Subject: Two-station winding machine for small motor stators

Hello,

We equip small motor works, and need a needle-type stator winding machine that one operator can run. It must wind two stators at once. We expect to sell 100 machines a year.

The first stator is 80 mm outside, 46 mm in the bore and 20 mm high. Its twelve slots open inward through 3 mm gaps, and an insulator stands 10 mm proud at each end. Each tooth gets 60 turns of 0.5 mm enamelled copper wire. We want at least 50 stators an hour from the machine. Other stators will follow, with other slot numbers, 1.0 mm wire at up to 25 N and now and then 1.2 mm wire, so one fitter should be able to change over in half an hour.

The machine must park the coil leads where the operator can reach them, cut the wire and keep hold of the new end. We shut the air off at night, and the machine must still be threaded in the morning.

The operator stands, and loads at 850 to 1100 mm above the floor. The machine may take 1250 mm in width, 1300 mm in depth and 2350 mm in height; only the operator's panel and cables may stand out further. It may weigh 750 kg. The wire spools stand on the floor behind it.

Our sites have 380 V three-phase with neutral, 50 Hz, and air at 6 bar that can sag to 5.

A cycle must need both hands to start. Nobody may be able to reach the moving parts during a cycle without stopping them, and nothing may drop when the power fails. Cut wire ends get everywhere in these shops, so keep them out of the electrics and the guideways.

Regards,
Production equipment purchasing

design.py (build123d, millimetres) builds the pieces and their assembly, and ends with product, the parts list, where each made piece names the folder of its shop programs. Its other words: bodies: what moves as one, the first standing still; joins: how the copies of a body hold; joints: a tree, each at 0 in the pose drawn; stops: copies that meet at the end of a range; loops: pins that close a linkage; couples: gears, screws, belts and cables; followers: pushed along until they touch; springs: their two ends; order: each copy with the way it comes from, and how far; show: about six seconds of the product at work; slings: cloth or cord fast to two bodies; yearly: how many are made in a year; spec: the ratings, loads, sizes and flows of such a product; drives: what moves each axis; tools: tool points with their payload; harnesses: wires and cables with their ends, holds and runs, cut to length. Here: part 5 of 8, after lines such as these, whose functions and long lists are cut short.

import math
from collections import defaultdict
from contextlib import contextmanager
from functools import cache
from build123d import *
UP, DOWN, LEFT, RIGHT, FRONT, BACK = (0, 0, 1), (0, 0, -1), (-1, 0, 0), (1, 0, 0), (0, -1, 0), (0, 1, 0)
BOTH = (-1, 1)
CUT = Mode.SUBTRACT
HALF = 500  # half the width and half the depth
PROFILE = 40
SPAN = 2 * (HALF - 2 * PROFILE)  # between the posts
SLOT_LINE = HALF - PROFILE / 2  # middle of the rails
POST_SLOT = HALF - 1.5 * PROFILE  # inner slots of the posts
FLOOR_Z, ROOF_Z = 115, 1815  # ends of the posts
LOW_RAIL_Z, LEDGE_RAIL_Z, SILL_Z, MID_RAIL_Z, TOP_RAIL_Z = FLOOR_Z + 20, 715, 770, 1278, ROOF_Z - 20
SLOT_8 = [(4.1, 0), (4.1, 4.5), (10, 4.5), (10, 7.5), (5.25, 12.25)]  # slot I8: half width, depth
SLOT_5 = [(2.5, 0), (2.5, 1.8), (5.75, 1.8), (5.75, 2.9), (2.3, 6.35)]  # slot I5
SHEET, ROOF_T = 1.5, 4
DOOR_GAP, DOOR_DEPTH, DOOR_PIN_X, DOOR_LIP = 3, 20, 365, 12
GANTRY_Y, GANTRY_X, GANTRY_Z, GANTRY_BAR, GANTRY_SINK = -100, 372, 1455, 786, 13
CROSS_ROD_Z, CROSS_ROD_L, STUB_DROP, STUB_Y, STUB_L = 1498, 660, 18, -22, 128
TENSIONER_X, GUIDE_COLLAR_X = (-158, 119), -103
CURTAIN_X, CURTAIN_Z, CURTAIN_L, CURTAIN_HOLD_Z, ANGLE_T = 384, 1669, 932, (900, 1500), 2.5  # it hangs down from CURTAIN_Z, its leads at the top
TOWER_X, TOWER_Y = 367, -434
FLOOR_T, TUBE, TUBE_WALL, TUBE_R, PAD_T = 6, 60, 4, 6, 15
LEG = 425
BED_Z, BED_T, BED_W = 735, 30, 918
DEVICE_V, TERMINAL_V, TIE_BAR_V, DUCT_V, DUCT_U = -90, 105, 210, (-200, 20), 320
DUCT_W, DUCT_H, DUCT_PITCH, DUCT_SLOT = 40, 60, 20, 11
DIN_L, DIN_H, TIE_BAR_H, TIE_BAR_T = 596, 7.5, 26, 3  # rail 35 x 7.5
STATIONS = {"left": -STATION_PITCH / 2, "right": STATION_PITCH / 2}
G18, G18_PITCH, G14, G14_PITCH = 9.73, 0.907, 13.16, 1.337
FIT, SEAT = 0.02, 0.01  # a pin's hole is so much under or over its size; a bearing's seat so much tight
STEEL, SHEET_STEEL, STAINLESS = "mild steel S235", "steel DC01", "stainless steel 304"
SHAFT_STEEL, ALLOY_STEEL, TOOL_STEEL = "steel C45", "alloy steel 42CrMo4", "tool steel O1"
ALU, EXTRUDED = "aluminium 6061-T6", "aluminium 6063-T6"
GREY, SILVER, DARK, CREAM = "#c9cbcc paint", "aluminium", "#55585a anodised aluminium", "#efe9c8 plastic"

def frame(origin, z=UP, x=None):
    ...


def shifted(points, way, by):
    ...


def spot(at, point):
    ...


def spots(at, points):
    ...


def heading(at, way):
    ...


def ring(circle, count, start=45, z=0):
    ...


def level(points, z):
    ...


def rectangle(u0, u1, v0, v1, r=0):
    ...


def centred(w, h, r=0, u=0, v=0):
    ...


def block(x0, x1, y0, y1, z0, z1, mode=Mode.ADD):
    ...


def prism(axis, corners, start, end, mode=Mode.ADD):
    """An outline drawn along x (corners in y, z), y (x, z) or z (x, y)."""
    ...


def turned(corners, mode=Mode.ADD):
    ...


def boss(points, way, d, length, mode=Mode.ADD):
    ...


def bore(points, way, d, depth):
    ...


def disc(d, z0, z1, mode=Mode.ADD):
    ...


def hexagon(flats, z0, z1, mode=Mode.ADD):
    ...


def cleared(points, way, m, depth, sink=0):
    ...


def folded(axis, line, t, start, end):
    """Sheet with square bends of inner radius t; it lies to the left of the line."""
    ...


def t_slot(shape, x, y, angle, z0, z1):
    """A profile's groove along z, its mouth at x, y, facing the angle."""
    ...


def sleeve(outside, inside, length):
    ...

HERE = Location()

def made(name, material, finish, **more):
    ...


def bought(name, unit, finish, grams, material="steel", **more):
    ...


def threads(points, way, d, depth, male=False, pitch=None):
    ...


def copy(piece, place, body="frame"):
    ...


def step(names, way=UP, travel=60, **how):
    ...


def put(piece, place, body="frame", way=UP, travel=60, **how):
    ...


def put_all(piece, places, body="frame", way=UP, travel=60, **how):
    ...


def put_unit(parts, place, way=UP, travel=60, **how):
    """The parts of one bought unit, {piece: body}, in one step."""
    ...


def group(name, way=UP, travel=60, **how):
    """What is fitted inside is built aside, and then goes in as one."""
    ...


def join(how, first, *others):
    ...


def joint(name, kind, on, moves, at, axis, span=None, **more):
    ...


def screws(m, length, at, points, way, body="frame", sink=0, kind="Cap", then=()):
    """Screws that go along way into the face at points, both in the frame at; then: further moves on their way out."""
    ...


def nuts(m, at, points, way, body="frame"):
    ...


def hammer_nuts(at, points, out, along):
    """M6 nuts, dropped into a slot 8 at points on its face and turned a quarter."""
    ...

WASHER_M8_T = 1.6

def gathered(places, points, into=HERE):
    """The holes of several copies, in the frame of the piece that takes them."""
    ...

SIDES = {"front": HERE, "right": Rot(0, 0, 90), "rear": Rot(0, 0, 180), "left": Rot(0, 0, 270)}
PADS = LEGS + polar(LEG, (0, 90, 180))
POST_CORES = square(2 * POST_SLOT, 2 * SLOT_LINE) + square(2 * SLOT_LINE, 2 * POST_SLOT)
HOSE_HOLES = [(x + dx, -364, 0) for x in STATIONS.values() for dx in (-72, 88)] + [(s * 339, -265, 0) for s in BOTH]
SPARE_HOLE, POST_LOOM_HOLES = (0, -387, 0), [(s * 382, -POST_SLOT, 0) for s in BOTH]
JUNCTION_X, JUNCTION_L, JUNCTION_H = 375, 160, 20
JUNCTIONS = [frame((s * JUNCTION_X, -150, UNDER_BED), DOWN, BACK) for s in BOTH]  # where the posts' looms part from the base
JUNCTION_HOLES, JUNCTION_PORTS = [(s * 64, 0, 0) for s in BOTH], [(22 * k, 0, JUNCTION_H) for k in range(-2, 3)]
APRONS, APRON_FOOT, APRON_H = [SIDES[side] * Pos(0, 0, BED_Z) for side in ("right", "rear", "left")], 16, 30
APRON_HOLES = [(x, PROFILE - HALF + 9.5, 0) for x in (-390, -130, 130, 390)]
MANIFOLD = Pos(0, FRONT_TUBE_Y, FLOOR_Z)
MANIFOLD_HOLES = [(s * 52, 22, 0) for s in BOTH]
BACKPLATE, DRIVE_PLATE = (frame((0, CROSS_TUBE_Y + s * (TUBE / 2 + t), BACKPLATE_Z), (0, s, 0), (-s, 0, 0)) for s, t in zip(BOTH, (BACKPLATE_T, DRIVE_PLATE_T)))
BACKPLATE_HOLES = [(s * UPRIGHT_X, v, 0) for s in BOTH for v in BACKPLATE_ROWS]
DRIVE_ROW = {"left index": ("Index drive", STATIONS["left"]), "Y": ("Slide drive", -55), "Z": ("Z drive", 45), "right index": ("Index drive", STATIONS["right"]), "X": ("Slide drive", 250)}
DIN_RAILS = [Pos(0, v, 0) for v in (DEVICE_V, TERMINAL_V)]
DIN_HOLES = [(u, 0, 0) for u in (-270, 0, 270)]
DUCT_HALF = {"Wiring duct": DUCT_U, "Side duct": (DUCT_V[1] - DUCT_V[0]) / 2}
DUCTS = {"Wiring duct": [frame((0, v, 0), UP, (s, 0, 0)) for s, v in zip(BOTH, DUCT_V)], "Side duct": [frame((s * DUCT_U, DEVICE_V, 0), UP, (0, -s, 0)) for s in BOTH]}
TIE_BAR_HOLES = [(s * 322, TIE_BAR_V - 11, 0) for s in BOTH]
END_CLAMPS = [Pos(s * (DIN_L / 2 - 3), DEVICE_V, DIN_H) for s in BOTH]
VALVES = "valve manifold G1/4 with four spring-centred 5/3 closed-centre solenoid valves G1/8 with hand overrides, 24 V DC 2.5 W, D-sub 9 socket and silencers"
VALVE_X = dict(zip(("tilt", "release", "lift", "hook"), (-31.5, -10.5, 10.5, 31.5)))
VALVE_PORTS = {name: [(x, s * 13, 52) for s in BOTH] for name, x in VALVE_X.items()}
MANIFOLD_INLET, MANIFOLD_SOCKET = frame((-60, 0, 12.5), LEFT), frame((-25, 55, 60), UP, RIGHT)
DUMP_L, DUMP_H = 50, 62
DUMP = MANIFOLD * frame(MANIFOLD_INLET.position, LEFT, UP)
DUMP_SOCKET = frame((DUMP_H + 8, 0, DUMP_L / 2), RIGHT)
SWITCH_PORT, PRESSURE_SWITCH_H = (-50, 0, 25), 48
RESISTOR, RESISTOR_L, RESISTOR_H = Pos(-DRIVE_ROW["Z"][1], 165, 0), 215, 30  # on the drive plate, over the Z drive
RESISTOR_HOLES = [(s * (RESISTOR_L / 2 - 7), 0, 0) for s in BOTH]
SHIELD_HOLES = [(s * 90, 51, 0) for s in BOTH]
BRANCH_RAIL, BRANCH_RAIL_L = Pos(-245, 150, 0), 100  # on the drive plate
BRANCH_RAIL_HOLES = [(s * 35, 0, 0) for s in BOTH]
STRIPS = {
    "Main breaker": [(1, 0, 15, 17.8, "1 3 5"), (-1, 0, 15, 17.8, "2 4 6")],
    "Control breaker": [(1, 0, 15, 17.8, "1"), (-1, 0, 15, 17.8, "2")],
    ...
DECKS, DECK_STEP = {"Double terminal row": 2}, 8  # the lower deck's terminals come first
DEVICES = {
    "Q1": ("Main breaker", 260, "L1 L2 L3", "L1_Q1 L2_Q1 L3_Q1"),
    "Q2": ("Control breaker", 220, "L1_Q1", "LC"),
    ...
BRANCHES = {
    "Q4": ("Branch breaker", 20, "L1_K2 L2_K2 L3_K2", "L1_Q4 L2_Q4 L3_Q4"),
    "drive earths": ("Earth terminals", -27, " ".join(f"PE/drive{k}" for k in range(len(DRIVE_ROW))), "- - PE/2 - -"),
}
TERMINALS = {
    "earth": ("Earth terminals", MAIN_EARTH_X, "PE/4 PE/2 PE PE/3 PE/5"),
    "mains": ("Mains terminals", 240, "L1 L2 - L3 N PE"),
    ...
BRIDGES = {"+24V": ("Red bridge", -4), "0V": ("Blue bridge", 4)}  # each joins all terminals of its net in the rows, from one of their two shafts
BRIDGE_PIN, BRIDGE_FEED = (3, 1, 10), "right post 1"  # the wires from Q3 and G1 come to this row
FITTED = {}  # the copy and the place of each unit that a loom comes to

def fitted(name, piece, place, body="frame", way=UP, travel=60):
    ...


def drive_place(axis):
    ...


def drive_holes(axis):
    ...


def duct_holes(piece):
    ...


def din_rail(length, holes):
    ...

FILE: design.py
@bought("Branch rail", f"DIN rail 35 x 7.5, {BRANCH_RAIL_L} long", "zinc steel", 34)
def make_branch_rail():
    return din_rail(BRANCH_RAIL_L, BRANCH_RAIL_HOLES)


def mitred(piece, half_section):
    """A length of duct or cover along x, mitred at both ends; its long side lies toward +y."""
    half = DUCT_HALF[piece]
    prism("x", half_section + [(-y, z) for y, z in half_section[::-1]], -half - DUCT_W, half + DUCT_W)
    prism("z", [(DUCT_W - half, -DUCT_W), (half - DUCT_W, -DUCT_W), (half + DUCT_W, DUCT_W), (-half - DUCT_W, DUCT_W)], 0, 2 * DUCT_H, Mode.INTERSECT)


def duct(piece):
    w = DUCT_W / 2
    with BuildPart() as part:
        mitred(piece, [(w, 0), (w, DUCT_H - 2), (w + 0.5, DUCT_H - 2), (w, DUCT_H), (w - 1.5, DUCT_H), (w - 1.5, 2)])
        with Locations((0, 0, DUCT_H)):
            with GridLocations(DUCT_PITCH, 1, 2 * int((DUCT_HALF[piece] - DUCT_W) / DUCT_PITCH) + 1, 1):
                Box(DUCT_SLOT, 2 * DUCT_W, 2 * (DUCT_H - 10), mode=CUT)
        cleared(duct_holes(piece), UP, 4, 2)
    return part.part


def duct_cover(piece):
    w = DUCT_W / 2
    with BuildPart() as part:
        mitred(piece, [(w + 0.6, DUCT_H), (w + 0.6, DUCT_H - 2), (w, DUCT_H - 2), (w + 0.6, DUCT_H - 5), (w + 1.8, DUCT_H - 5), (w + 1.8, DUCT_H + 1.5)])
    return part.part


@bought("Wiring duct", "slotted wiring duct 40 x 60, 680 long", "grey plastic", 220, "PVC")
def make_wiring_duct():
    return duct("Wiring duct")


@bought("Side duct", "slotted wiring duct 40 x 60, 260 long", "grey plastic", 80, "PVC")
def make_side_duct():
    return duct("Side duct")


@bought("Wiring duct cover", "cover for wiring duct 40, 680 long", "grey plastic", 75, "PVC")
def make_wiring_duct_cover():
    return duct_cover("Wiring duct")


@bought("Side duct cover", "cover for wiring duct 40, 260 long", "grey plastic", 26, "PVC")
def make_side_duct_cover():
    return duct_cover("Side duct")


def strip_points(piece, strip):
    """The mouths of a strip's terminals, by their marks."""
    side, u, z, pitch, marks = strip
    decks = DECKS.get(piece, 1)
    count = len(marks.split()) // decks
    return {mark: (u + (k % count - (count - 1) / 2) * pitch, side * DEVICE_SIZES[piece][1] / 2, z + (k // count - (decks - 1) / 2) * DECK_STEP) for k, mark in enumerate(marks.split())}


# width, height, depth, height of the nose, depth of the shoulders
DEVICE_SIZES = {"Main breaker": (53.4, 85, 68, 45, 44), "Control breaker": (17.8, 85, 68, 45, 44), "Contactor": (45, 85, 97, 51, 68), "Power supply": (40, 125, 113, 100, 100),
                "Safety relay": (22.5, 99, 109, 60, 85), "Brake relay": (15.5, 80, 70, 35, 40), "Controller": (130, 100, 70, 64, 55), "Controller extension": (70, 100, 70, 64, 55),
                "Terminal row": (40, 48, 36, 20, 31), "Mains terminals": (36, 48, 42, 20, 31), "Earth terminals": (30, 48, 42, 20, 31), "End clamp": (6, 45, 28, 20, 18)}
DEVICE_SIZES |= {"Two-hand relay": DEVICE_SIZES["Safety relay"], "Field breaker": DEVICE_SIZES["Control breaker"], "Branch breaker": DEVICE_SIZES["Main breaker"], "Double terminal row": DEVICE_SIZES["Terminal row"]}


def rail_device(piece):
    """It clips over a 35 rail whose face is z = 0; wires go in from above and below, and their screws lie in its shoulders."""
    w, h, d, nose, shoulder = DEVICE_SIZES[piece]
    half = [(17.5, 0), (17.5, -1), (17, -1), (17.5, -4), (h / 2, -4), (h / 2, shoulder), (nose / 2, shoulder), (nose / 2, d)]
    with BuildPart() as part:
        prism("x", half + [(-y, z) for y, z in half[::-1]], -w / 2, w / 2)
        for strip in STRIPS.get(piece, []):
            side, mouths, size = strip[0], list(strip_points(piece, strip).values()), min(strip[3] - 1, 6)
            bore(mouths, (0, -side, 0), size, 9)
            bore([(x, y - side * (13 if z > 30 else 5), shoulder) for x, y, z in mouths], DOWN, size, 3)
        if piece in ("Terminal row", "Double terminal row"):  # the bridges' shafts
            with Locations(*[(0, v, d) for _, v in BRIDGES.values()]), GridLocations(strip[3], 1, len(mouths) // DECKS.get(piece, 1), 1):
                Box(*BRIDGE_PIN[:2], 2 * BRIDGE_PIN[2], mode=CUT)
        if piece.endswith("breaker"):  # its toggle
            block(3 - w / 2, w / 2 - 3, 2, 10, d, d + 9)
    return part.part


@bought("Main breaker", "circuit breaker 3-pole C16 400 V", "white plastic", 204, "PA6")
def make_main_breaker():
    return rail_device("Main breaker")


@bought("Control breaker", "circuit breaker 1-pole C6 230 V", "white plastic", 70, "PA6")
def make_control_breaker():
    return rail_device("Control breaker")


@bought("Branch breaker", "circuit breaker 3-pole C10 400 V", "white plastic", 204, "PA6")
def make_branch_breaker():
    return rail_device("Branch breaker")


@bought("Field breaker", "electronic circuit breaker 24 V DC, three channels of 3 A", "white plastic", 70, "PA6")
def make_field_breaker():
    return rail_device("Field breaker")


@bought("Contactor", "safety contactor 3-pole 25 A with mirror contact, coil 24 V DC", "grey plastic", 254, "PA6")
def make_contactor():
    return rail_device("Contactor")


@bought("Power supply", "switching power supply for rail 35, 230 V to 24 V 6.5 A, 150 W", "grey plastic", 432, "PC")
def make_power_supply():
    return rail_device("Power supply")


@bought("Safety relay", "PLC safety relay, 2 in, 1 out at once and 3 out delayed 0.05 s, 22.5 wide, 24 V", "yellow plastic", 200, "PA6")
def make_safety_relay():
    return rail_device("Safety relay")


@bought("Two-hand relay", "two-hand safety relay, type III C, buttons within 0.5 s, 2 safety contacts, opens in 20 ms, 22.5 wide, 24 V", "yellow plastic", 190, "PA6")
def make_two_hand_relay():
    return rail_device("Two-hand relay")


@bought("Brake relay", "plug-in relay on a rail socket, coil 24 V, 8 A", "grey plastic", 35, "PA6")
def make_brake_relay():
    return rail_device("Brake relay")


@bought("Controller", "PLC CPU with two bus ports, 14 in, 10 out, 130 wide, 24 V", "dark grey plastic", 520, "PC-ABS")
def make_controller():
    return rail_device("Controller")


@bought("Controller extension", "PLC input and output module, 16 in, 16 out, 70 wide, 24 V", "dark grey plastic", 310, "PC-ABS")
def make_controller_extension():
    return rail_device("Controller extension")


@bought("Terminal row", "row of 8 rail terminals 2.5 mm2 17 A with two bridge shafts", "grey plastic", 50, "PA6")
def make_terminal_row():
    return rail_device("Terminal row")


@bought("Double terminal row", "row of 8 double-deck rail terminals 1.5 mm2 17 A with two bridge shafts in the upper deck", "grey plastic", 70, "PA6")
def make_double_terminal_row():
    return rail_device("Double terminal row")


def bridge(net):
    """Its back lies on the terminals, on z = 0; all pins are broken out but those of its net."""
    width, thick, length = BRIDGE_PIN
    pins = [u + x for piece, u, nets in TERMINALS.values() for name, (x, _, _) in zip(nets.split(), strip_points(piece, STRIPS[piece][0]).values()) if name.split("/")[0] == net]
    with BuildPart() as part:
        block(min(pins) - 2.5, max(pins) + 2.5, -1.5, 1.5, 0, 6)
        with Locations(*[(u, 0, -length / 2) for u in pins]):
            Box(width + 2 * FIT, thick + 2 * FIT, length)
    return part.part


@bought("Red bridge", "plug-in bridge for rail terminals, pitch 5, 24 A, red, cut to length", "red plastic", 26, "copper and PA6")
def make_red_bridge():
    return bridge("+24V")


@bought("Blue bridge", "plug-in bridge for rail terminals, pitch 5, 24 A, blue, cut to length", "blue plastic", 25, "copper and PA6")
def make_blue_bridge():
    return bridge("0V")


@bought("Mains terminals", "row of 6 rail terminals 4 mm2 32 A with end plate", "grey plastic", 55, "PA6")
def make_mains_terminals():
    return rail_device("Mains terminals")


@bought("Earth terminals", "row of 4 earth terminals 4 mm2, joined through the rail", "#9ab820 plastic", 50, "PA6")
def make_earth_terminals():
    return rail_device("Earth terminals")


@bought("End clamp", "end clamp for rail 35", "grey plastic", 7, "PA6")
def make_end_clamp():
    return rail_device("End clamp")


@bought("Valve manifold", VALVES, SILVER, 900, "aluminium",
        threads=threads(sum(VALVE_PORTS.values(), []), DOWN, G18, 7, pitch=G18_PITCH) + threads([SWITCH_PORT], DOWN, G18, 5, pitch=G18_PITCH)
        + threads([spot(MANIFOLD_INLET, (0, 0, 0))], RIGHT, G14, 10, pitch=G14_PITCH))
def make_valve_manifold():
    with BuildPart() as part:
        block(-60, 60, -30, 30, 0, 25)
        for x in VALVE_X.values():
            block(x - 9, x + 9, -32, 32, 25, 52)
            block(x - 8.5, x + 8.5, 32, 72, 28, 52)  # coils
            block(x - 8.5, x + 8.5, -44, -32, 28, 50)  # centring springs
        block(-44, 44, 44, 66, 52, MANIFOLD_SOCKET.position.Z)  # their common socket
        boss([(60, s * 12, 12.5) for s in BOTH], RIGHT, 16, 24)  # silencers
        bore(sum(VALVE_PORTS.values(), []), DOWN, G18, 7)
        bore([MANIFOLD_INLET.position], RIGHT, G14, 10)
        bore([SWITCH_PORT], DOWN, G18, 5)
        bore([SWITCH_PORT], DOWN, 3, 10)
        cleared(MANIFOLD_HOLES, UP, 5, 25)
    return part.part


@bought("Dump valve", "3/2 soft-start and dump valve G1/4 with swivel nipple, vents without current, 24 V DC 2.5 W, M8 socket, silencer", SILVER, 190, "aluminium",
        threads=threads([(0, 0, 0)], DOWN, G14, 7, True, G14_PITCH) + threads([(0, 0, DUMP_L)], DOWN, G14, 10, pitch=G14_PITCH))
def make_dump_valve():  # on the manifold's inlet at z = 0, with x up
    with BuildPart() as part:
        disc(G14, -7, 0)
        hexagon(17, 0, 6)
        prism("z", rectangle(-11.5, 30, -18, 18, 2), 6, DUMP_L)
        block(30, DUMP_H, -11, 11, DUMP_L / 2 - 14, DUMP_L / 2 + 14)  # coil
        boss([DUMP_SOCKET.position], LEFT, 8, 8)
        boss([(10, -18, DUMP_L / 2)], FRONT, 16, 24)  # silencer
        disc(G14, DUMP_L - 10, DUMP_L, CUT)
        disc(7, -7, DUMP_L, CUT)
    return part.part


@bought("Pressure switch", "electronic pressure switch G1/8, 0 to 10 bar, set to 4.5 bar, PNP, 24 V, M8 socket", "stainless steel", 35,
        threads=threads([(0, 0, 0)], DOWN, G18, 4.5, True, G18_PITCH))
def make_pressure_switch():
    with BuildPart() as part:
        turned([(1.5, -4.5), (G18 / 2, -4.5), (G18 / 2, 0), (6.5, 0), (6.5, 38, 1), (4, 38), (4, PRESSURE_SWITCH_H), (0, PRESSURE_SWITCH_H), (0, 0), (1.5, 0)])
        hexagon(14, 0, 8)
    return part.part


@bought("Vent plate", "engraved self-adhesive plate 150 x 40 x 1: cylinders stay charged; lock off power and air, keep all hands clear of the stations, "
        "then press each hand override in turn; cutters and latches can move", "yellow plastic", 6, "ABS")
def make_vent_plate():
    with BuildPart() as part:
        prism("z", centred(150, 40, 3), 0, 1)
    return part.part


@bought("Junction box", f"terminal box with five M12 sockets, each pin on a terminal of its own, none common, and two trunk cables, {JUNCTION_L} x 30 x {JUNCTION_H}, 24 V", "yellow plastic", 120, "PBT")
def make_junction_box():
    with BuildPart() as part:
        prism("z", centred(JUNCTION_L, 30, 4), 0, JUNCTION_H - 2)
        boss(JUNCTION_PORTS, DOWN, 16, 2)
        bore(JUNCTION_PORTS, DOWN, 12, 9)
        boss(JUNCTION_PORTS, DOWN, 8, 9)  # contact carriers
        cleared(level(JUNCTION_HOLES, JUNCTION_H - 2), DOWN, 4, JUNCTION_H, 6)
    return part.part


def fit_backplate():
    put("Backplate", BACKPLATE)
    rails = put_all("Mounting rail", [BACKPLATE * at for at in DIN_RAILS], way=FRONT)
    screws(4, 6, BACKPLATE, level(gathered(DIN_RAILS, DIN_HOLES), 1), DOWN, kind="Button")
    put("Tie bar", BACKPLATE, way=FRONT)
    screws(4, 8, BACKPLATE, level(TIE_BAR_HOLES, TIE_BAR_T), DOWN)
    ducts = {}
    for piece, places in DUCTS.items():
        ducts[piece] = put_all(piece, [BACKPLATE * at for at in places], way=FRONT, travel=80)
        screws(4, 6, BACKPLATE, level(gathered(places, duct_holes(piece)), 2), DOWN, kind="Button")
    for rail, v, row in zip(rails, (DEVICE_V, TERMINAL_V), (DEVICES, TERMINALS)):
        for name, (piece, u, *_) in row.items():
            join("snap", fitted(name, piece, BACKPLATE * Pos(u, v, DIN_H), way=FRONT), rail)
    for piece, v in BRIDGES.values():  # its pins plug into sprung contacts in every row
        join("press", put(piece, BACKPLATE * Pos(0, TERMINAL_V + v, DIN_H + DEVICE_SIZES["Terminal row"][2]), way=FRONT, travel=20), FITTED[BRIDGE_FEED][0])
    for clamp in put_all("End clamp", [BACKPLATE * at for at in END_CLAMPS], way=FRONT):
        join("snap", clamp, rails[0])
    for piece, places in DUCTS.items():
        for cover, under in zip(put_all(f"{piece} cover", [BACKPLATE * at for at in places], way=FRONT), ducts[piece]):
            join("snap", cover, under)


def fit_electrics():
    with group("backplate", path=[(0, -20, 0), (0, 0, 600)]):
        fit_backplate()
    with group("drive plate", path=[(0, 20, 0), (0, 0, 600)]):
        put("Drive plate", DRIVE_PLATE)
        for axis, (piece, _) in DRIVE_ROW.items():
            fitted(f"{axis} drive", piece, DRIVE_PLATE * drive_place(axis), way=BACK)
            screws(5, 10, DRIVE_PLATE, level(drive_holes(axis), 4), DOWN)
        put("Braking resistor", DRIVE_PLATE * RESISTOR, way=BACK)
        screws(5, 10, DRIVE_PLATE * RESISTOR, level(RESISTOR_HOLES, 2), DOWN)
        put("Heat shield", DRIVE_PLATE * RESISTOR, way=BACK)
        screws(4, 6, DRIVE_PLATE * RESISTOR, level(SHIELD_HOLES, SHEET), DOWN, kind="Button")
        rail = put("Branch rail", DRIVE_PLATE * BRANCH_RAIL, way=BACK)
        screws(4, 6, DRIVE_PLATE * BRANCH_RAIL, level(BRANCH_RAIL_HOLES, 1), DOWN, kind="Button")
        for name, (piece, u, *_) in BRANCHES.items():
            join("snap", fitted(name, piece, DRIVE_PLATE * BRANCH_RAIL * Pos(u, 0, DIN_H), way=BACK), rail)
    for plate in (BACKPLATE, DRIVE_PLATE):
        screws(6, 12, plate, BACKPLATE_HOLES, DOWN, kind="Button")
    with group("valves"):
        put("Valve manifold", MANIFOLD)
        put("Dump valve", DUMP, way=LEFT, travel=10)
        put("Supply fitting", DUMP * Pos(0, 0, DUMP_L), way=LEFT, travel=10)
        put("Pressure switch", MANIFOLD * Pos(*SWITCH_PORT), travel=10)
        for name, ports in VALVE_PORTS.items():
            for port, point in zip("AB", ports):
                fitted(f"{name} valve {port}", "Straight fitting" if name == "tilt" else "Twin fitting", MANIFOLD * frame(point, UP, BACK), travel=10)
    screws(5, 30, MANIFOLD, level(MANIFOLD_HOLES, 25), DOWN, then=[(0, 0, 100)])
    join("glue", put("Vent plate", Pos(0, -LEG, FLOOR_Z + TUBE)), "Base tube-1")  # in front of the valves, behind the cabinet doors
    with group("bed"):
        bed = put("Bed", Pos(0, 0, BED_Z))
        for piece, holes in (("Hose grommet", HOSE_HOLES), ("Post grommet", POST_LOOM_HOLES)):
            join("press", bed, *put_all(piece, [Pos(x, y, BED_Z) for x, y, _ in holes], way=DOWN, travel=BED_T + 5))
        join("press", bed, put("Bed plug", Pos(*SPARE_HOLE[:2], BED_Z)))
        for at in JUNCTIONS:
            put("Junction box", at, way=DOWN, travel=30)
            screws(4, 20, at, level(JUNCTION_HOLES, JUNCTION_H - 2), DOWN, sink=6)
    screws(12, 30, Pos(0, 0, BED_Z), PADS, DOWN, sink=13)


# ======== Posts, rails, gantry, rear panes and roof

GANTRY_DROP = TOP_RAIL_Z - GANTRY_Z - PROFILE
HANGER_HOLES = [(0, -PROFILE / 2, s * GANTRY_X) for s in BOTH]
PANE_T, GASKET_L = 5, 770
CORE_HOLE, CROSS_BUSH_D, CROSS_BUSH_L, CROSS_BUSH_IN = 6.8, 11, 26, 18
CROSS_BUSH_HOLES = [(-PROFILE / 2, 0, s * (SPAN / 2 - CROSS_BUSH_IN)) for s in BOTH]
PANE_EYELETS = [(x + 22, 30, PANE_T / 2) for x in TENSIONER_X]
TOWER = Pos(TOWER_X, TOWER_Y, ROOF_Z + ROOF_T)
TOWER_HOLES = [(s * 16, 0, 0) for s in BOTH]
TOWER_UNIT = "light tower 50 mm, 3 segments, folding foot with M12 socket, buzzer, LED 24 V 5 W"
LENS_Z, LENS_H = 156, 47


def profile(size, length):
    """A square profile about z, with a slot in each face: I8 on 40, I5 on 20."""
    prism("z", centred(size, size, size / 10), -length / 2, length / 2)
    for angle, (x, y, _) in zip(range(0, 360, 90), ring(size, 4, 0)):
        t_slot(SLOT_8 if size == PROFILE else SLOT_5, x, y, angle, -length / 2, length / 2)
    disc(CORE_HOLE if size == PROFILE else 4.3, -length / 2, length / 2, CUT)


def tapped_profile(length):
    profile(PROFILE, length)
    for s in BOTH:
        bore([(0, 0, s * length / 2)], (0, 0, -s), 8, 22)


@made("Corner post", EXTRUDED, SILVER)
def make_corner_post():
    p, high = PROFILE, ROOF_Z - FLOOR_Z
    cores = [(-p / 2, p / 2, 0), (p / 2, -p / 2, 0)]
    with BuildPart() as part:
        prism("z", [(0, 0), (0, -p, 2), (p, -p, 2), (p, p, p), (-p, p, 2), (-p, 0, 2)], 0, high)
        with BuildSketch():  # the hollow behind the round corner
            Circle(p - 3)
            with Locations((2, 2)):
                Rectangle(p, p, align=(Align.MIN, Align.MIN), mode=Mode.INTERSECT)
        extrude(amount=high, mode=CUT)
        for x, y, angle in ((-p / 2, p, 90), (-p, p / 2, 180), (-p / 2, 0, 270), (p, -p / 2, 0), (p / 2, -p, 270), (0, -p / 2, 180)):
            t_slot(SLOT_8, x, y, angle, 0, high)
        bore(cores, UP, CORE_HOLE, high)
        bore(cores + level(cores, high - 22), UP, 8, 22)
    return part.part


@made("Frame rail", EXTRUDED, SILVER)
def make_frame_rail():
    with BuildPart() as part:
        profile(PROFILE, SPAN)
    return part.part


@made("Rear rail", EXTRUDED, SILVER)
def make_rear_rail():  # its connectors lie in its core and are tightened from behind, so its slots are free for the panes
    with BuildPart() as part:
        profile(PROFILE, SPAN)
        bore(CROSS_BUSH_HOLES, RIGHT, CROSS_BUSH_D, CROSS_BUSH_L)
    return part.part


@made("Gantry rail", EXTRUDED, SILVER)
def make_gantry_rail():
    with BuildPart() as part:
        profile(PROFILE, SPAN)
        cleared([(0, -PROFILE / 2, GANTRY_Y)], BACK, 8, PROFILE, GANTRY_SINK)
    return part.part


@made("Gantry beam", EXTRUDED, SILVER)
def make_gantry_beam():
    with BuildPart() as part:
        tapped_profile(2 * (HALF - PROFILE))
        cleared(HANGER_HOLES, BACK, 8, PROFILE, GANTRY_SINK)
    return part.part


@made("Gantry hanger", EXTRUDED, SILVER)
def make_gantry_hanger():
    with BuildPart() as part:
        tapped_profile(GANTRY_DROP)
    return part.part


@made("Gantry bar", EXTRUDED, SILVER)
def make_gantry_bar():
    with BuildPart() as part:
        profile(PROFILE, GANTRY_BAR)
        cleared(HANGER_HOLES, BACK, 8, PROFILE, GANTRY_SINK)
    return part.part


@bought("Profile cap", "end cap for profile 40 x 40", "black plastic", 6, "PA6")
def make_profile_cap():
    with BuildPart() as part:
        prism("z", centred(PROFILE, PROFILE, 4), 0, 4)
        disc(6.88, -10, 0)
    return part.part


@bought("Slot connector", "inner corner clamp connector for slot 8, with two set screws", "zinc steel", 38)
def make_slot_connector():  # its legs lie out of sight under the lips of two slots that meet at the origin; the set screws that clamp them aren't drawn
    with BuildPart() as part:
        block(1, 32, -6.75, 6.75, -10, -4.5)
        block(-10, -4.5, -6.75, 6.75, -10, 32)
        block(-10, 1, -3.9, 3.9, -10, -4.5)
    return part.part


@bought("Cross bush", f"cross bush {CROSS_BUSH_D} with clamp screw, for the quick connector of profile 40", "zinc steel", 13)
def make_cross_bush():  # its face lies on z = 0; the cone screw that draws the anchor in isn't drawn apart
    with BuildPart() as part:
        disc(CROSS_BUSH_D, -CROSS_BUSH_L, 0)
        bore([(-CROSS_BUSH_D / 2, 0, -PROFILE / 2)], RIGHT, CORE_HOLE, CROSS_BUSH_D)
        hexagon(4, -4, 0, CUT)
    return part.part


@bought("Connector anchor", "T-head clamp anchor for slot 8, for the quick connector of profile 40", "zinc steel", 18)
def make_connector_anchor():  # the post's face lies on z = 0; its neck is keyed in the mouth of the slot and its head lies under the lips
    (mouth, lip), half = SLOT_8[1], 9
    with BuildPart() as part:
        disc(CORE_HOLE, -lip, CROSS_BUSH_IN + 8)
        block(0.05 - mouth, mouth - 0.05, -half, half, -lip, -0.5)
        block(-half, half, -half, half, -lip - 3.5, -lip)
    return part.part


def rear_pane(high):
    """Its edges reach into the gaskets and the posts' slots, with room to grow."""
    prism("z", centred(SPAN + 23, high + 18), -PANE_T / 2, PANE_T / 2)


@made("Lower rear pane", "acrylic", "clear")
def make_lower_rear_pane():
    with BuildPart() as part:
        rear_pane(MID_RAIL_Z - SILL_Z - PROFILE)
    return part.part


@made("Upper rear pane", "acrylic", "clear")
def make_upper_rear_pane():
    with BuildPart() as part:
        rear_pane(TOP_RAIL_Z - MID_RAIL_Z - PROFILE)
        bore(PANE_EYELETS, DOWN, 6, PANE_T)  # the wire comes in here
    return part.part


@bought("Pane gasket", f"clamp-on glazing strip for slot 8 and a 5 mm pane, {GASKET_L} long", "grey rubber", 50, "rubber")
def make_pane_gasket():
    with BuildPart() as part:
        prism("x", [(-4.1, -12.25), (4.1, -12.25), (4.1, 0), (2.05, 0), (2.05, -9), (-2.05, -9), (-2.05, 0), (-4.1, 0)], -GASKET_L / 2, GASKET_L / 2)
    return part.part


@made("Roof", "acrylic", "clear")
def make_roof():
    with BuildPart() as part:
        prism("z", centred(2 * HALF, 2 * HALF, PROFILE), 0, ROOF_T)
        bore(POST_CORES[:4], UP, 10, ROOF_T)  # with room for the sheet to grow
        cleared(level(spots(TOWER, TOWER_HOLES), 0), UP, 4, ROOF_T)
        bore([(TOWER_X, TOWER_Y, 0)], UP, 18, ROOF_T)
    return part.part


@bought("Tower base", TOWER_UNIT, "#e8e8e4 plastic", 160, "ABS", threads=threads(TOWER_HOLES, UP, 4, 10))
def make_tower_base():
    with BuildPart() as part:
        turned([(0, 0), (24, 0), (24, 12), (13, 18), (13, 52), (0, 52)])
        boss([(0, -14, 69)], BACK, 38, 28)  # knuckle
        bore([(0, -14, 69)], BACK, 10, 3)
        turned([(0, 84), (11, 84), (11, 100), (25, 102, 3), (25, LENS_Z), (0, LENS_Z)])
        bore(TOWER_HOLES, UP, 4, 10)
    return part.part


@bought("Green lens", TOWER_UNIT, "#3cc020 plastic", 40, "PC")
def make_green_lens():
    return sleeve(50, 0, LENS_H)


@bought("Amber lens", TOWER_UNIT, "#fff0a0 plastic", 40, "PC")
def make_amber_lens():
    return sleeve(50, 0, LENS_H)


@bought("Red lens", TOWER_UNIT, "#d82030 plastic", 40, "PC")
def make_red_lens():
    with BuildPart() as part:
        turned([(0, 0), (25, 0), (25, LENS_H, 3), (0, LENS_H)])
    return part.part


def fit_rail(at, z, faces, piece="Frame rail", lies=(RIGHT, BACK)):
    """A rail with a connector in each end of its upper (1) or lower (-1) slot, or of both."""
    rail = put(piece, at * frame((0, -SLOT_LINE, z), *lies), way=heading(at, RIGHT), travel=SPAN)
    for s in BOTH:
        corners = [at * frame((s * SPAN / 2, -SLOT_LINE, z + face * PROFILE / 2), (0, 0, face), (-s, 0, 0)) for face in faces]
        for connector in put_all("Slot connector", corners, way=heading(at, (s, 0, 0)), travel=40):
            join("clamp", connector, rail, nearest("Corner post", corners[0].position))
    return rail


def fit_rear_rail(z):
    """It slides down the rear posts, over the edge of a pane, with an anchor in each end."""
    at = SIDES["rear"] * frame((0, -SLOT_LINE, z), RIGHT, BACK)
    with group(f"rear rail at {z}", UP, ROOF_Z - z + 70):
        rail = put("Rear rail", at)
        for s, hole in zip(BOTH, CROSS_BUSH_HOLES):
            end = at * frame((0, 0, s * SPAN / 2), (0, 0, -s), RIGHT)
            bush = put("Cross bush", at * frame(hole, LEFT, UP), way=BACK, travel=30)
            anchor = put("Connector anchor", end, way=heading(end, DOWN), travel=30)
            join("clamp", anchor, bush, rail, nearest("Corner post", end.position))

def fit_gantry():
    bar = put("Gantry bar", frame((0, GANTRY_Y, GANTRY_Z), RIGHT, BACK))
    fit_cross_rod()
    upper = []
    for s in BOTH:
        with group(f"gantry hanger {s + 2}", (s, 0, 0), 90):
            hanger = put("Gantry hanger", Pos(s * GANTRY_X, GANTRY_Y, (GANTRY_Z + TOP_RAIL_Z) / 2))
            low, *high = (put("Slot connector", frame((s * GANTRY_X + k * 20, GANTRY_Y, z), (k, 0, 0), (0, 0, face)), way=(0, 0, -face), travel=45)
                          for k, z, face in ((-s, GANTRY_Z + 20, 1), (-s, TOP_RAIL_Z - 20, -1), (s, TOP_RAIL_Z - 20, -1)))
        join("clamp", hanger, low, *high)
        join("clamp", low, bar)
        upper += high
    screws(8, 45, place_of(bar), HANGER_HOLES, BACK, sink=GANTRY_SINK)
    beam = put("Gantry beam", frame((0, GANTRY_Y, TOP_RAIL_Z), RIGHT, FRONT), way=RIGHT, travel=900)
    join("clamp", beam, *upper)
    screws(8, 45, place_of(beam), HANGER_HOLES, BACK, sink=GANTRY_SINK)
    for s, side in zip(BOTH, STATIONS):
        join("press", put("Profile cap", frame((s * GANTRY_BAR / 2, GANTRY_Y, GANTRY_Z), (s, 0, 0), BACK), way=(s, 0, 0), travel=15), bar)
        ends = put_all("Slot connector", [frame((s * (HALF - PROFILE), GANTRY_Y + k * 20, TOP_RAIL_Z), (0, k, 0), (-s, 0, 0)) for k in BOTH], way=(s, 0, 0), travel=40)
        rail = fit_rail(SIDES[side], TOP_RAIL_Z, [-1], "Gantry rail", ((s, 0, 0), (0, 0, -s)))
        screws(8, 45, HERE, [(s * HALF, GANTRY_Y, TOP_RAIL_Z)], (-s, 0, 0), sink=GANTRY_SINK)
        for end in ends:
            join("clamp", end, beam, rail)


def fit_cage():
    for at in APRONS:
        put("Bed apron", at, way=heading(at, FRONT), travel=80)
        screws(4, 10, at, level(APRON_HOLES, SHEET), DOWN, kind="Button")
    put_all("Corner post", [at * Pos(HALF - PROFILE, HALF - PROFILE, FLOOR_Z) for at in SIDES.values()], travel=ROOF_Z)
    screws(8, 25, HERE, level(POST_CORES, FLOOR_Z - FLOOR_T), UP)

    def lower(side, z, *faces):
        with group(f"{side} rail at {z}", UP, ROOF_Z - z + 70):
            fit_rail(SIDES[side], z, faces)

    for side in SIDES:
        lower(side, LOW_RAIL_Z, 1)
        if side == "front":  # the operator leans on the ledge
            lower(side, LEDGE_RAIL_Z, *BOTH)
        else:
            lower(side, SILL_Z, -1)
    for piece, low, high in (("Lower rear pane", SILL_Z, MID_RAIL_Z), ("Upper rear pane", MID_RAIL_Z, TOP_RAIL_Z)):
        at = frame((0, SLOT_LINE, (low + high) / 2), FRONT, RIGHT)
        under = put("Pane gasket", Pos(0, SLOT_LINE, low + 20), travel=20)
        pane = put(piece, at, travel=ROOF_Z - low)
        join("clamp", pane, under, put("Pane gasket", frame((0, SLOT_LINE, high - 20), DOWN, RIGHT), travel=20))
        fit_rear_rail(high)
    join("glue", pane, *put_all("Wire eyelet", [at * Pos(*p) for p in PANE_EYELETS], way=FRONT, travel=10))
    with group("gantry", UP, 420):
        fit_gantry()
    lower("front", TOP_RAIL_Z, -1)


def fit_roof():
    with group("roof"):
        put("Roof", Pos(0, 0, ROOF_Z))
        step([copy("Tower base", TOWER), *[copy(f"{colour} lens", TOWER * Pos(0, 0, LENS_Z + k * LENS_H)) for k, colour in enumerate(("Green", "Amber", "Red"))]])
        screws(4, 12, TOWER, level(TOWER_HOLES, -ROOF_T), UP, kind="Button")
    put_all("Washer M8", [Pos(*p) for p in level(POST_CORES[:4], ROOF_Z + ROOF_T)], travel=10)
    screws(8, 20, HERE, level(POST_CORES[:4], ROOF_Z + ROOF_T + WASHER_M8_T), DOWN)


# ======== Tensioners, lamp and light curtain

ROD_BLOCKS, ROD_BLOCK_HOLE = (-315, 0, 315), (18, 0, 0)
CROSS_CLAMPS = [Pos(x, GANTRY_Y, CROSS_ROD_Z) for x in TENSIONER_X]
ROD_HEIGHT = CROSS_ROD_Z - GANTRY_Z - PROFILE / 2
TENSIONER = "magnetic winding tensioner, 2 to 30 N, with dial, felt wiper, sprung arm, break sensor and clamp"
TENSIONER_SCREW, STUB_SCREW = (0, 15, -11), (0, STUB_Y - 13, 12 - STUB_DROP)
DIAL_AT, WHEEL_AT, ROLLERS_AT, SPIGOT = (-18, 38, 93), (18, 62, 87), [(18, 18, 56), (18, 50, 44), (18, 82, 52)], [(0, -12), (3.5, -12), (3.5, -10), (2, -10), (2, 0)]
ARM_PIVOT, ARM_L, ARM_LEAN, ARM_SWING, WIPER_AT = (22, 25, 112), 155, 30, 45, (18, 98, 29)
LAMP_HOLES = [(s * 385, 0, 0) for s in BOTH]
CURTAIN = f"safety light curtain, sender or receiver, 32 x 30 x {CURTAIN_L}, 14 mm resolution, 20 ms, type 4, 24 V"
CURTAIN_HOLES, POST_ANGLE_HOLE, SWIVEL = [(0, 0, 18), (0, 0, 33)], (0, 0, 34), ((SPAN / 2 - CURTAIN_X) / 2, 0, 0)
CURTAIN_THREADS = [(0, 0, CURTAIN_Z - hold - ANGLE_T - z) for hold in CURTAIN_HOLD_Z for _, _, z in CURTAIN_HOLES]
STRIP_L, STRIP_HOLES = 950, [(0, k * 215, 0) for k in range(-2, 3)]
TOP_GUARD, TOP_GUARD_HOLES = frame((0, -HALF, TOP_RAIL_Z), FRONT, RIGHT), [(x, 0, 0) for x in (-360, -120, 120, 360)]


@made("Rod block", ALU, SILVER)
def make_rod_block():
    with BuildPart() as part:
        prism("y", [(-10, 0), (27, 0), (27, 5), (10, 5), (10, ROD_HEIGHT + 12), (-10, ROD_HEIGHT + 12)], -14, 14)
        bore([(-10, 0, ROD_HEIGHT)], RIGHT, 12, 20)
        disc(5, ROD_HEIGHT, ROD_HEIGHT + 12, CUT)
        cleared([ROD_BLOCK_HOLE], UP, 6, 5)
    return part.part


def round_rod(length):
    turned([(0, 0), (5, 0), (6, 1), (6, length - 1), (5, length), (0, length)])


@made("Cross rod", STAINLESS, "stainless steel")
def make_cross_rod():
    with BuildPart() as part:
        round_rod(CROSS_ROD_L)
        bore([(6, 0, CROSS_ROD_L / 2 + x) for x in ROD_BLOCKS + TENSIONER_X], LEFT, 5.1, 2)  # seats for the set screws, so the wire's pull can't turn it
    return part.part


@made("Tensioner rod", SHAFT_STEEL, "blackened steel")
def make_tensioner_rod():
    with BuildPart() as part:
        round_rod(STUB_L)
    return part.part


@made("Cross clamp", ALU, SILVER)
def make_cross_clamp():
    nose, top = STUB_Y - 26, STUB_SCREW[2]
    with BuildPart() as part:
        prism("x", [(12, 12), (-14, 12), (-14, top, 4.5), (nose, top), (nose, top - 22), (STUB_Y, top - 22), (STUB_Y, -12, 4.5), (12, -12)], -11, 11)
        bore([(-11, 0, 0)], RIGHT, 12, 22)
        bore([(0, nose, -STUB_DROP)], BACK, 12, 34)
        bore([(0, 0, 12), STUB_SCREW], DOWN, 5, 12)
    return part.part


@bought("Tensioner", TENSIONER, CREAM, 620, "ABS and steel", threads=threads([TENSIONER_SCREW], UP, 5, 5))
def make_tensioner():  # its clamp's bore runs along y; its front face is y = 0
    _, y, z = ARM_PIVOT
    with BuildPart() as part:
        prism("x", [(0, 20, 3), (110, 20, 3), (110, 131, 12), (0, 131, 6)], -18, 18)
        prism("y", [(-11, 23), (-11, -11, 9), (11, -11, 9), (11, 23)], 0, 30)
        bore([(0, 0, 0)], BACK, 12, 30)
        bore([TENSIONER_SCREW], UP, 5, 8)
        prism("y", rectangle(-6, 2, 100, 124, 3.5), 0, 6, CUT)  # window of the spring's scale
        bore([(18, y, z)], LEFT, 8.05, 15)
        for axles, way in (([WHEEL_AT, WIPER_AT, *ROLLERS_AT], LEFT), ([DIAL_AT], RIGHT)):  # each is retained inside the case
            bore(axles, way, 4, 10)
            bore(shifted(axles, way, 10), way, 8, 3)
        for turn in (ARM_LEAN - 13.5, ARM_LEAN + ARM_SWING + 13.5):  # the arm's stop pins
            boss([(18, y - 15 * math.sin(math.radians(turn)), z + 15 * math.cos(math.radians(turn)))], RIGHT, 4, 7)
        boss([(-18, 60, 47)], LEFT, 3, 18)  # inlet guide
    return part.part


@bought("Tensioner dial", TENSIONER, "black plastic", 40, "ABS")
def make_tensioner_dial():
    with BuildPart() as part:
        turned([*SPIGOT, (24, 0), (24, 12), (22, 12), (22, 14), (25, 14), (25, 26, 2), (0, 26)])
        bore(ring(52, 18, z=14), UP, 4, 12)
    return part.part


@bought("Tensioner wheel", TENSIONER, "black plastic", 30, "aluminium and rubber")
def make_tensioner_wheel():
    with BuildPart() as part:
        turned([*SPIGOT, (6, 0), (6, 1), (22, 1), (19, 4.5), (22, 8), (0, 8)])
    return part.part


@bought("Tensioner roller", TENSIONER, "#e09060 plastic", 4, "alumina")
def make_tensioner_roller():
    with BuildPart() as part:
        turned([*SPIGOT, (3, 0), (3, 1), (10, 1), (7, 5), (10, 9), (2, 9), (2, 15), (0, 15)])
    return part.part


@bought("Tensioner wiper", TENSIONER, "#b83838 plastic", 2, "felt")
def make_tensioner_wiper():  # two pads, between which the wire is wiped as it comes in
    with BuildPart() as part:
        turned([*SPIGOT, (7, 0), (7, 4), (2, 4.5), (7, 5), (7, 9), (2, 9), (2, 14), (0, 14)])
    return part.part


@bought("Tensioner arm", TENSIONER, "steel", 12)
def make_tensioner_arm():
    with BuildPart() as part:
        boss([(-19, 0, 0)], RIGHT, 8, 23)
        disc(3, 0, ARM_L)
        boss([(-10, 0, ARM_L)], RIGHT, 4, 24)
        boss([(-2, 0, ARM_L), (10, 0, ARM_L)], RIGHT, 6, 4)
    return part.part


@bought("Tensioner arm roller", TENSIONER, "#f0e4dc plastic", 2, "alumina")
def make_tensioner_arm_roller():
    with BuildPart() as part:
        turned([(2, 0), (8, 0), (8, 1), (5, 4), (8, 7), (8, 8), (2, 8)])
    return part.part


@bought("Guide collar", "shaft collar 12 x 22 x 12, tapped M5", "stainless steel", 24, threads=threads([(11, 0, 0)], LEFT, 5, 5))
def make_guide_collar():
    with BuildPart() as part:
        turned([(6, -6), (11, -6, 1), (11, 6, 1), (6, 6)])
        bore([(11, 0, 0)], LEFT, 5, 8)
    return part.part


@bought("Guide eye", "eye screw M5 x 7, eye 10 inside, stainless", "stainless steel", 2.7, threads=threads([(0, 0, 0)], UP, 5, 7, True))
def make_guide_eye():  # clamps its collar, and keeps a wire's end while the spool is changed
    with BuildPart() as part:
        disc(5, 0, 8.5)
        with Locations(frame((0, 0, 14), BACK)):
            Torus(6.25, 1.25)
    return part.part


@bought("Lamp", "LED batten lamp 790 long, 24 V 16 W", "white plastic", 380, "PC and aluminium")
def make_lamp():
    with BuildPart() as part:
        block(-395, 395, -15, 15, 0, SHEET)
        prism("x", [(-15, 0), (15, 0), (15, 34, 14), (-15, 34, 14)], -374, 374)
        cleared(LAMP_HOLES, UP, 6, SHEET)
    return part.part


@bought("Curtain bar", CURTAIN, "#d9a514 paint", 1350, "aluminium", threads=threads(CURTAIN_THREADS, LEFT, 4, 9))
def make_curtain_bar():  # its back on x = 0, its window toward -x
    with BuildPart() as part:
        prism("z", rectangle(-32, 0, -15, 15, 3), 8, CURTAIN_L - 8)
        block(-32, -31, -8, 8, 20, CURTAIN_L - 20, CUT)
        bore(CURTAIN_THREADS, LEFT, 4, 9)
    return part.part


@bought("Curtain cap", CURTAIN, "black plastic", 8, "PA6")
def make_curtain_cap():
    with BuildPart() as part:
        prism("z", rectangle(-32, 0, -15, 15, 3), CURTAIN_L - 8, CURTAIN_L)
    return part.part


@bought("Curtain socket", CURTAIN, "black plastic", 20, "PA6")
def make_curtain_socket():
    with BuildPart() as part:
        prism("z", rectangle(-32, 0, -15, 15, 3), 0, 8)
        boss([(-16, 0, 0)], DOWN, 14, 28)
    return part.part


def curtain_angle(holes, m):
    with BuildPart() as part:
        folded("y", [(0, 44), (0, 0), (SWIVEL[0] + 9, 0)], ANGLE_T, -12, 12)
        cleared(holes, RIGHT, m, ANGLE_T)
        cleared([SWIVEL], UP, 6, ANGLE_T)
    return part.part


@made("Post angle", STAINLESS, "stainless steel")
def make_post_angle():
    return curtain_angle([POST_ANGLE_HOLE], 6)


@made("Curtain angle", STAINLESS, "stainless steel")
def make_curtain_angle():
    return curtain_angle(CURTAIN_HOLES, 4)


@made("Curtain strip", STAINLESS, "stainless steel")
def make_curtain_strip():  # on the post's inner slot; it closes the gap between post and curtain from behind
    with BuildPart() as part:
        prism("z", rectangle(-70, 12, -STRIP_L / 2, STRIP_L / 2, 3), 0, ANGLE_T)
        cleared(STRIP_HOLES, UP, 6, ANGLE_T)
    return part.part


@made("Top guard", STAINLESS, "brushed stainless steel")
def make_top_guard():  # covers the curtain's blind upper end and its leads
    with BuildPart() as part:
        prism("z", rectangle(2 - SPAN / 2, SPAN / 2 - 2, CURTAIN_Z - 20 - TOP_RAIL_Z, 17, 3), 0, SHEET)
        cleared(TOP_GUARD_HOLES, UP, 6, SHEET)
    return part.part


def fit_cross_rod():
    blocks = [frame((x, GANTRY_Y, GANTRY_Z + 20), UP, LEFT if x > 0 else RIGHT) for x in ROD_BLOCKS]
    hammer_nuts(HERE, gathered(blocks, [ROD_BLOCK_HOLE]), UP, RIGHT)
    put_all("Rod block", blocks)
    screws(6, 16, HERE, shifted(gathered(blocks, [ROD_BLOCK_HOLE]), UP, 5), DOWN)
    put_all("Cross clamp", CROSS_CLAMPS)
    collar = Pos(GUIDE_COLLAR_X, GANTRY_Y, CROSS_ROD_Z) * Rot(35, 0, 0) * frame((0, 0, 0), RIGHT, FRONT)
    put("Guide collar", collar)
    put("Cross rod", frame((-CROSS_ROD_L / 2, GANTRY_Y, CROSS_ROD_Z), RIGHT, UP), way=RIGHT, travel=CROSS_ROD_L + 20)
    screws(5, 8, HERE, [(x, GANTRY_Y, CROSS_ROD_Z + 12) for x in ROD_BLOCKS + TENSIONER_X], DOWN, kind="Set")
    put("Guide eye", collar * frame((6, 0, 0), RIGHT, UP), way=heading(collar, RIGHT), travel=7)


def fit_tensioners():
    for side, clamp in zip(STATIONS, CROSS_CLAMPS):
        name, at = f"{side} tension arm", clamp * Pos(0, STUB_Y - STUB_L + 5, -STUB_DROP)
        arm = at * Pos(*ARM_PIVOT) * Rot(ARM_LEAN, 0, 0)
        put("Tensioner rod", clamp * frame((0, STUB_Y, -STUB_DROP), FRONT), way=FRONT)
        screws(5, 6, clamp, [STUB_SCREW], DOWN, kind="Set")
        step([copy("Tensioner", at), copy("Tensioner dial", at * frame(DIAL_AT, LEFT)), copy("Tensioner wheel", at * frame(WHEEL_AT, RIGHT)),
              *[copy("Tensioner roller", at * frame(p, RIGHT)) for p in ROLLERS_AT], copy("Tensioner wiper", at * frame(WIPER_AT, RIGHT)),
              copy("Tensioner arm", arm, name), copy("Tensioner arm roller", arm * frame((2, 0, ARM_L), RIGHT), name)], FRONT)
        screws(5, 6, at, shifted([TENSIONER_SCREW], DOWN, 1), UP, kind="Set")
        joint(name, "hinge", "frame", name, spot(at, ARM_PIVOT), RIGHT, (0, ARM_SWING), holds_by="load")
    lamp = frame((0, GANTRY_Y - 20, TOP_RAIL_Z), FRONT, RIGHT)
    hammer_nuts(lamp, LAMP_HOLES, UP, RIGHT)
    put("Lamp", lamp, way=FRONT)
    screws(6, 12, lamp, level(LAMP_HOLES, SHEET), DOWN, kind="Button")


def fit_curtain():
    for s in BOTH:
        strip = frame((s * POST_SLOT, PROFILE - HALF, CURTAIN_Z - CURTAIN_L + STRIP_L / 2), BACK, (s, 0, 0))
        hammer_nuts(strip, STRIP_HOLES, UP, BACK)
        put("Curtain strip", strip, way=BACK, travel=30)
        screws(6, 12, strip, level(STRIP_HOLES, ANGLE_T), DOWN, kind="Button")
        posts = [frame((s * SPAN / 2, -SLOT_LINE, z), UP, (-s, 0, 0)) for z in CURTAIN_HOLD_Z]
        angles = [frame((s * CURTAIN_X, -SLOT_LINE, z + ANGLE_T), UP, (s, 0, 0)) for z in CURTAIN_HOLD_Z]
        for post in posts:
            hammer_nuts(post, [POST_ANGLE_HOLE], RIGHT, UP)
            put("Post angle", post, way=FRONT)
            screws(6, 12, post, shifted([POST_ANGLE_HOLE], RIGHT, ANGLE_T), LEFT)
        with group(f"light curtain {(s + 3) // 2}", FRONT):
            put_unit(dict.fromkeys(("Curtain bar", "Curtain cap", "Curtain socket"), "frame"), frame((s * CURTAIN_X, -SLOT_LINE, CURTAIN_Z), DOWN, (s, 0, 0)))
            for angle in angles:
                put("Curtain angle", angle, way=FRONT)
                screws(4, 10, angle, shifted(CURTAIN_HOLES, RIGHT, ANGLE_T), LEFT)
        for post, angle in zip(posts, angles):
            screws(6, 12, angle, level([SWIVEL], ANGLE_T), DOWN)
            nuts(6, post, [SWIVEL], DOWN)
    hammer_nuts(TOP_GUARD, TOP_GUARD_HOLES, UP, RIGHT)
    put("Top guard", TOP_GUARD, way=FRONT)
    screws(6, 12, TOP_GUARD, level(TOP_GUARD_HOLES, SHEET), DOWN, kind="Button")


# ======== Glazed side doors
# A door's frame: the origin on the post's edge at mid height, x toward the door's free edge, z outward.

STILE, PANE_LAP = 20, 5.5  # a pane stands on the lower slot's floor, and has room to grow in the others
GLAZED_Z, GLAZED_H = (SILL_Z + TOP_RAIL_Z) / 2, TOP_RAIL_Z - SILL_Z - PROFILE - 2 * DOOR_GAP
STILES = (DOOR_GAP + STILE / 2, SPAN / 2 - 2 - STILE / 2)
DOOR_RAIL_L, DOOR_RAIL_V = STILES[1] - STILES[0] - STILE, (GLAZED_H - STILE) / 2
HINGE_V, HINGE_AXIS, HANDLE_V = 350, (1.5, 0, 6), 45
HINGE, INTERLOCK = "profile hinge 50 long, 40 to 20, zinc", "coded magnetic safety switch with 30 N holding magnet, 24 V, and its clamp-in actuator"


@made("Door stile", EXTRUDED, SILVER)
def make_door_stile():
    with BuildPart() as part:
        profile(STILE, GLAZED_H)
        cleared([(-STILE / 2, 0, s * DOOR_RAIL_V) for s in BOTH], RIGHT, 5, STILE, 6.5)
    return part.part


@made("Door rail", EXTRUDED, SILVER)
def make_door_rail():
    with BuildPart() as part:
        profile(STILE, DOOR_RAIL_L)
        bore([(0, 0, -DOOR_RAIL_L / 2), (0, 0, DOOR_RAIL_L / 2 - 14)], UP, 5, 14)
    return part.part


@made("Door pane", "acrylic", "clear")
def make_door_pane():
    with BuildPart() as part:
        Box(DOOR_RAIL_L + 2 * PANE_LAP, GLAZED_H - 2 * (STILE - PANE_LAP), 4)
    return part.part


@bought("Door slot nut", "T-slot nut for profile, slot 5, M4, steel", "zinc steel", 2, threads=threads([(0, 0, -0.8)], DOWN, 4, 3.8))
def make_door_slot_nut():
    with BuildPart() as part:
        block(-3.9, 3.9, -6, 6, -4.6, -1.8)
        block(-2.4, 2.4, -6, 6, -1.8, -0.8)
        disc(4, -5, 0, CUT)
    return part.part


@bought("Hinge post leaf", HINGE, "zinc steel", 50, "zinc")
def make_hinge_post_leaf():
    x, _, z = HINGE_AXIS
    with BuildPart() as part:
        block(-32, -5, -25, 25, 0, 5)
        for v in (-25, 12.1):
            block(-5, x, v, v + 12.9, 1, 5)
            boss([(x, v, z)], BACK, 11, 12.9)
        boss([(x, -25, z)], BACK, 5, 50)
        cleared([(-PROFILE / 2, 0, 0)], UP, 6, 5)
    return part.part


@bought("Hinge door leaf", HINGE, "zinc steel", 35, "zinc")
def make_hinge_door_leaf():
    x, _, z = HINGE_AXIS
    with BuildPart() as part:
        block(8, 23, -25, 25, 0, 5)
        block(x, 8, -12, 12, 1, 5)
        boss([(x, -12, z)], BACK, 11, 24)
        bore([(x, -12, z)], BACK, 5.1, 24)
        cleared([(STILES[0], 0, 0)], UP, 4, 5)
    return part.part


@bought("Door handle", "bow handle, holes 90 apart", "light grey plastic", 25, "PA6")
def make_door_handle():
    half = [(HANDLE_V + 8, 0), (HANDLE_V + 8, 5), (HANDLE_V - 6, 5), (HANDLE_V - 6, 36, 12)], [(HANDLE_V - 14, 28, 6), (HANDLE_V - 14, 0)]
    right = half[1] + half[0]
    with BuildPart() as part:
        prism("x", right + [(-c[0], *c[1:]) for c in right[::-1]], -7, 7)
        cleared([(0, s * HANDLE_V, 0) for s in BOTH], UP, 4, 5)
    return part.part


@bought("Door switch", INTERLOCK, "dark grey plastic", 45, "PBT")
def make_door_switch():  # the origin on the top rail's inner slot
    with BuildPart() as part:
        prism("x", [(0, 12), (5, 12), (5, -52), (-19, -52), (-19, -24), (0, -24)], -11, 11)
        cleared([(0, 0, 0)], BACK, 6, 5)
    return part.part


@bought("Door switch actuator", INTERLOCK, "dark grey plastic", 10)
def make_door_switch_actuator():
    half = [(8, 1), (8, 0), (2.4, 0), (2.4, -1.8), (3.9, -1.8), (3.9, -4.6)]
    with BuildPart() as part:
        prism("z", half + [(-x, y) for x, y in half[::-1]], -12, 12)
    return part.part
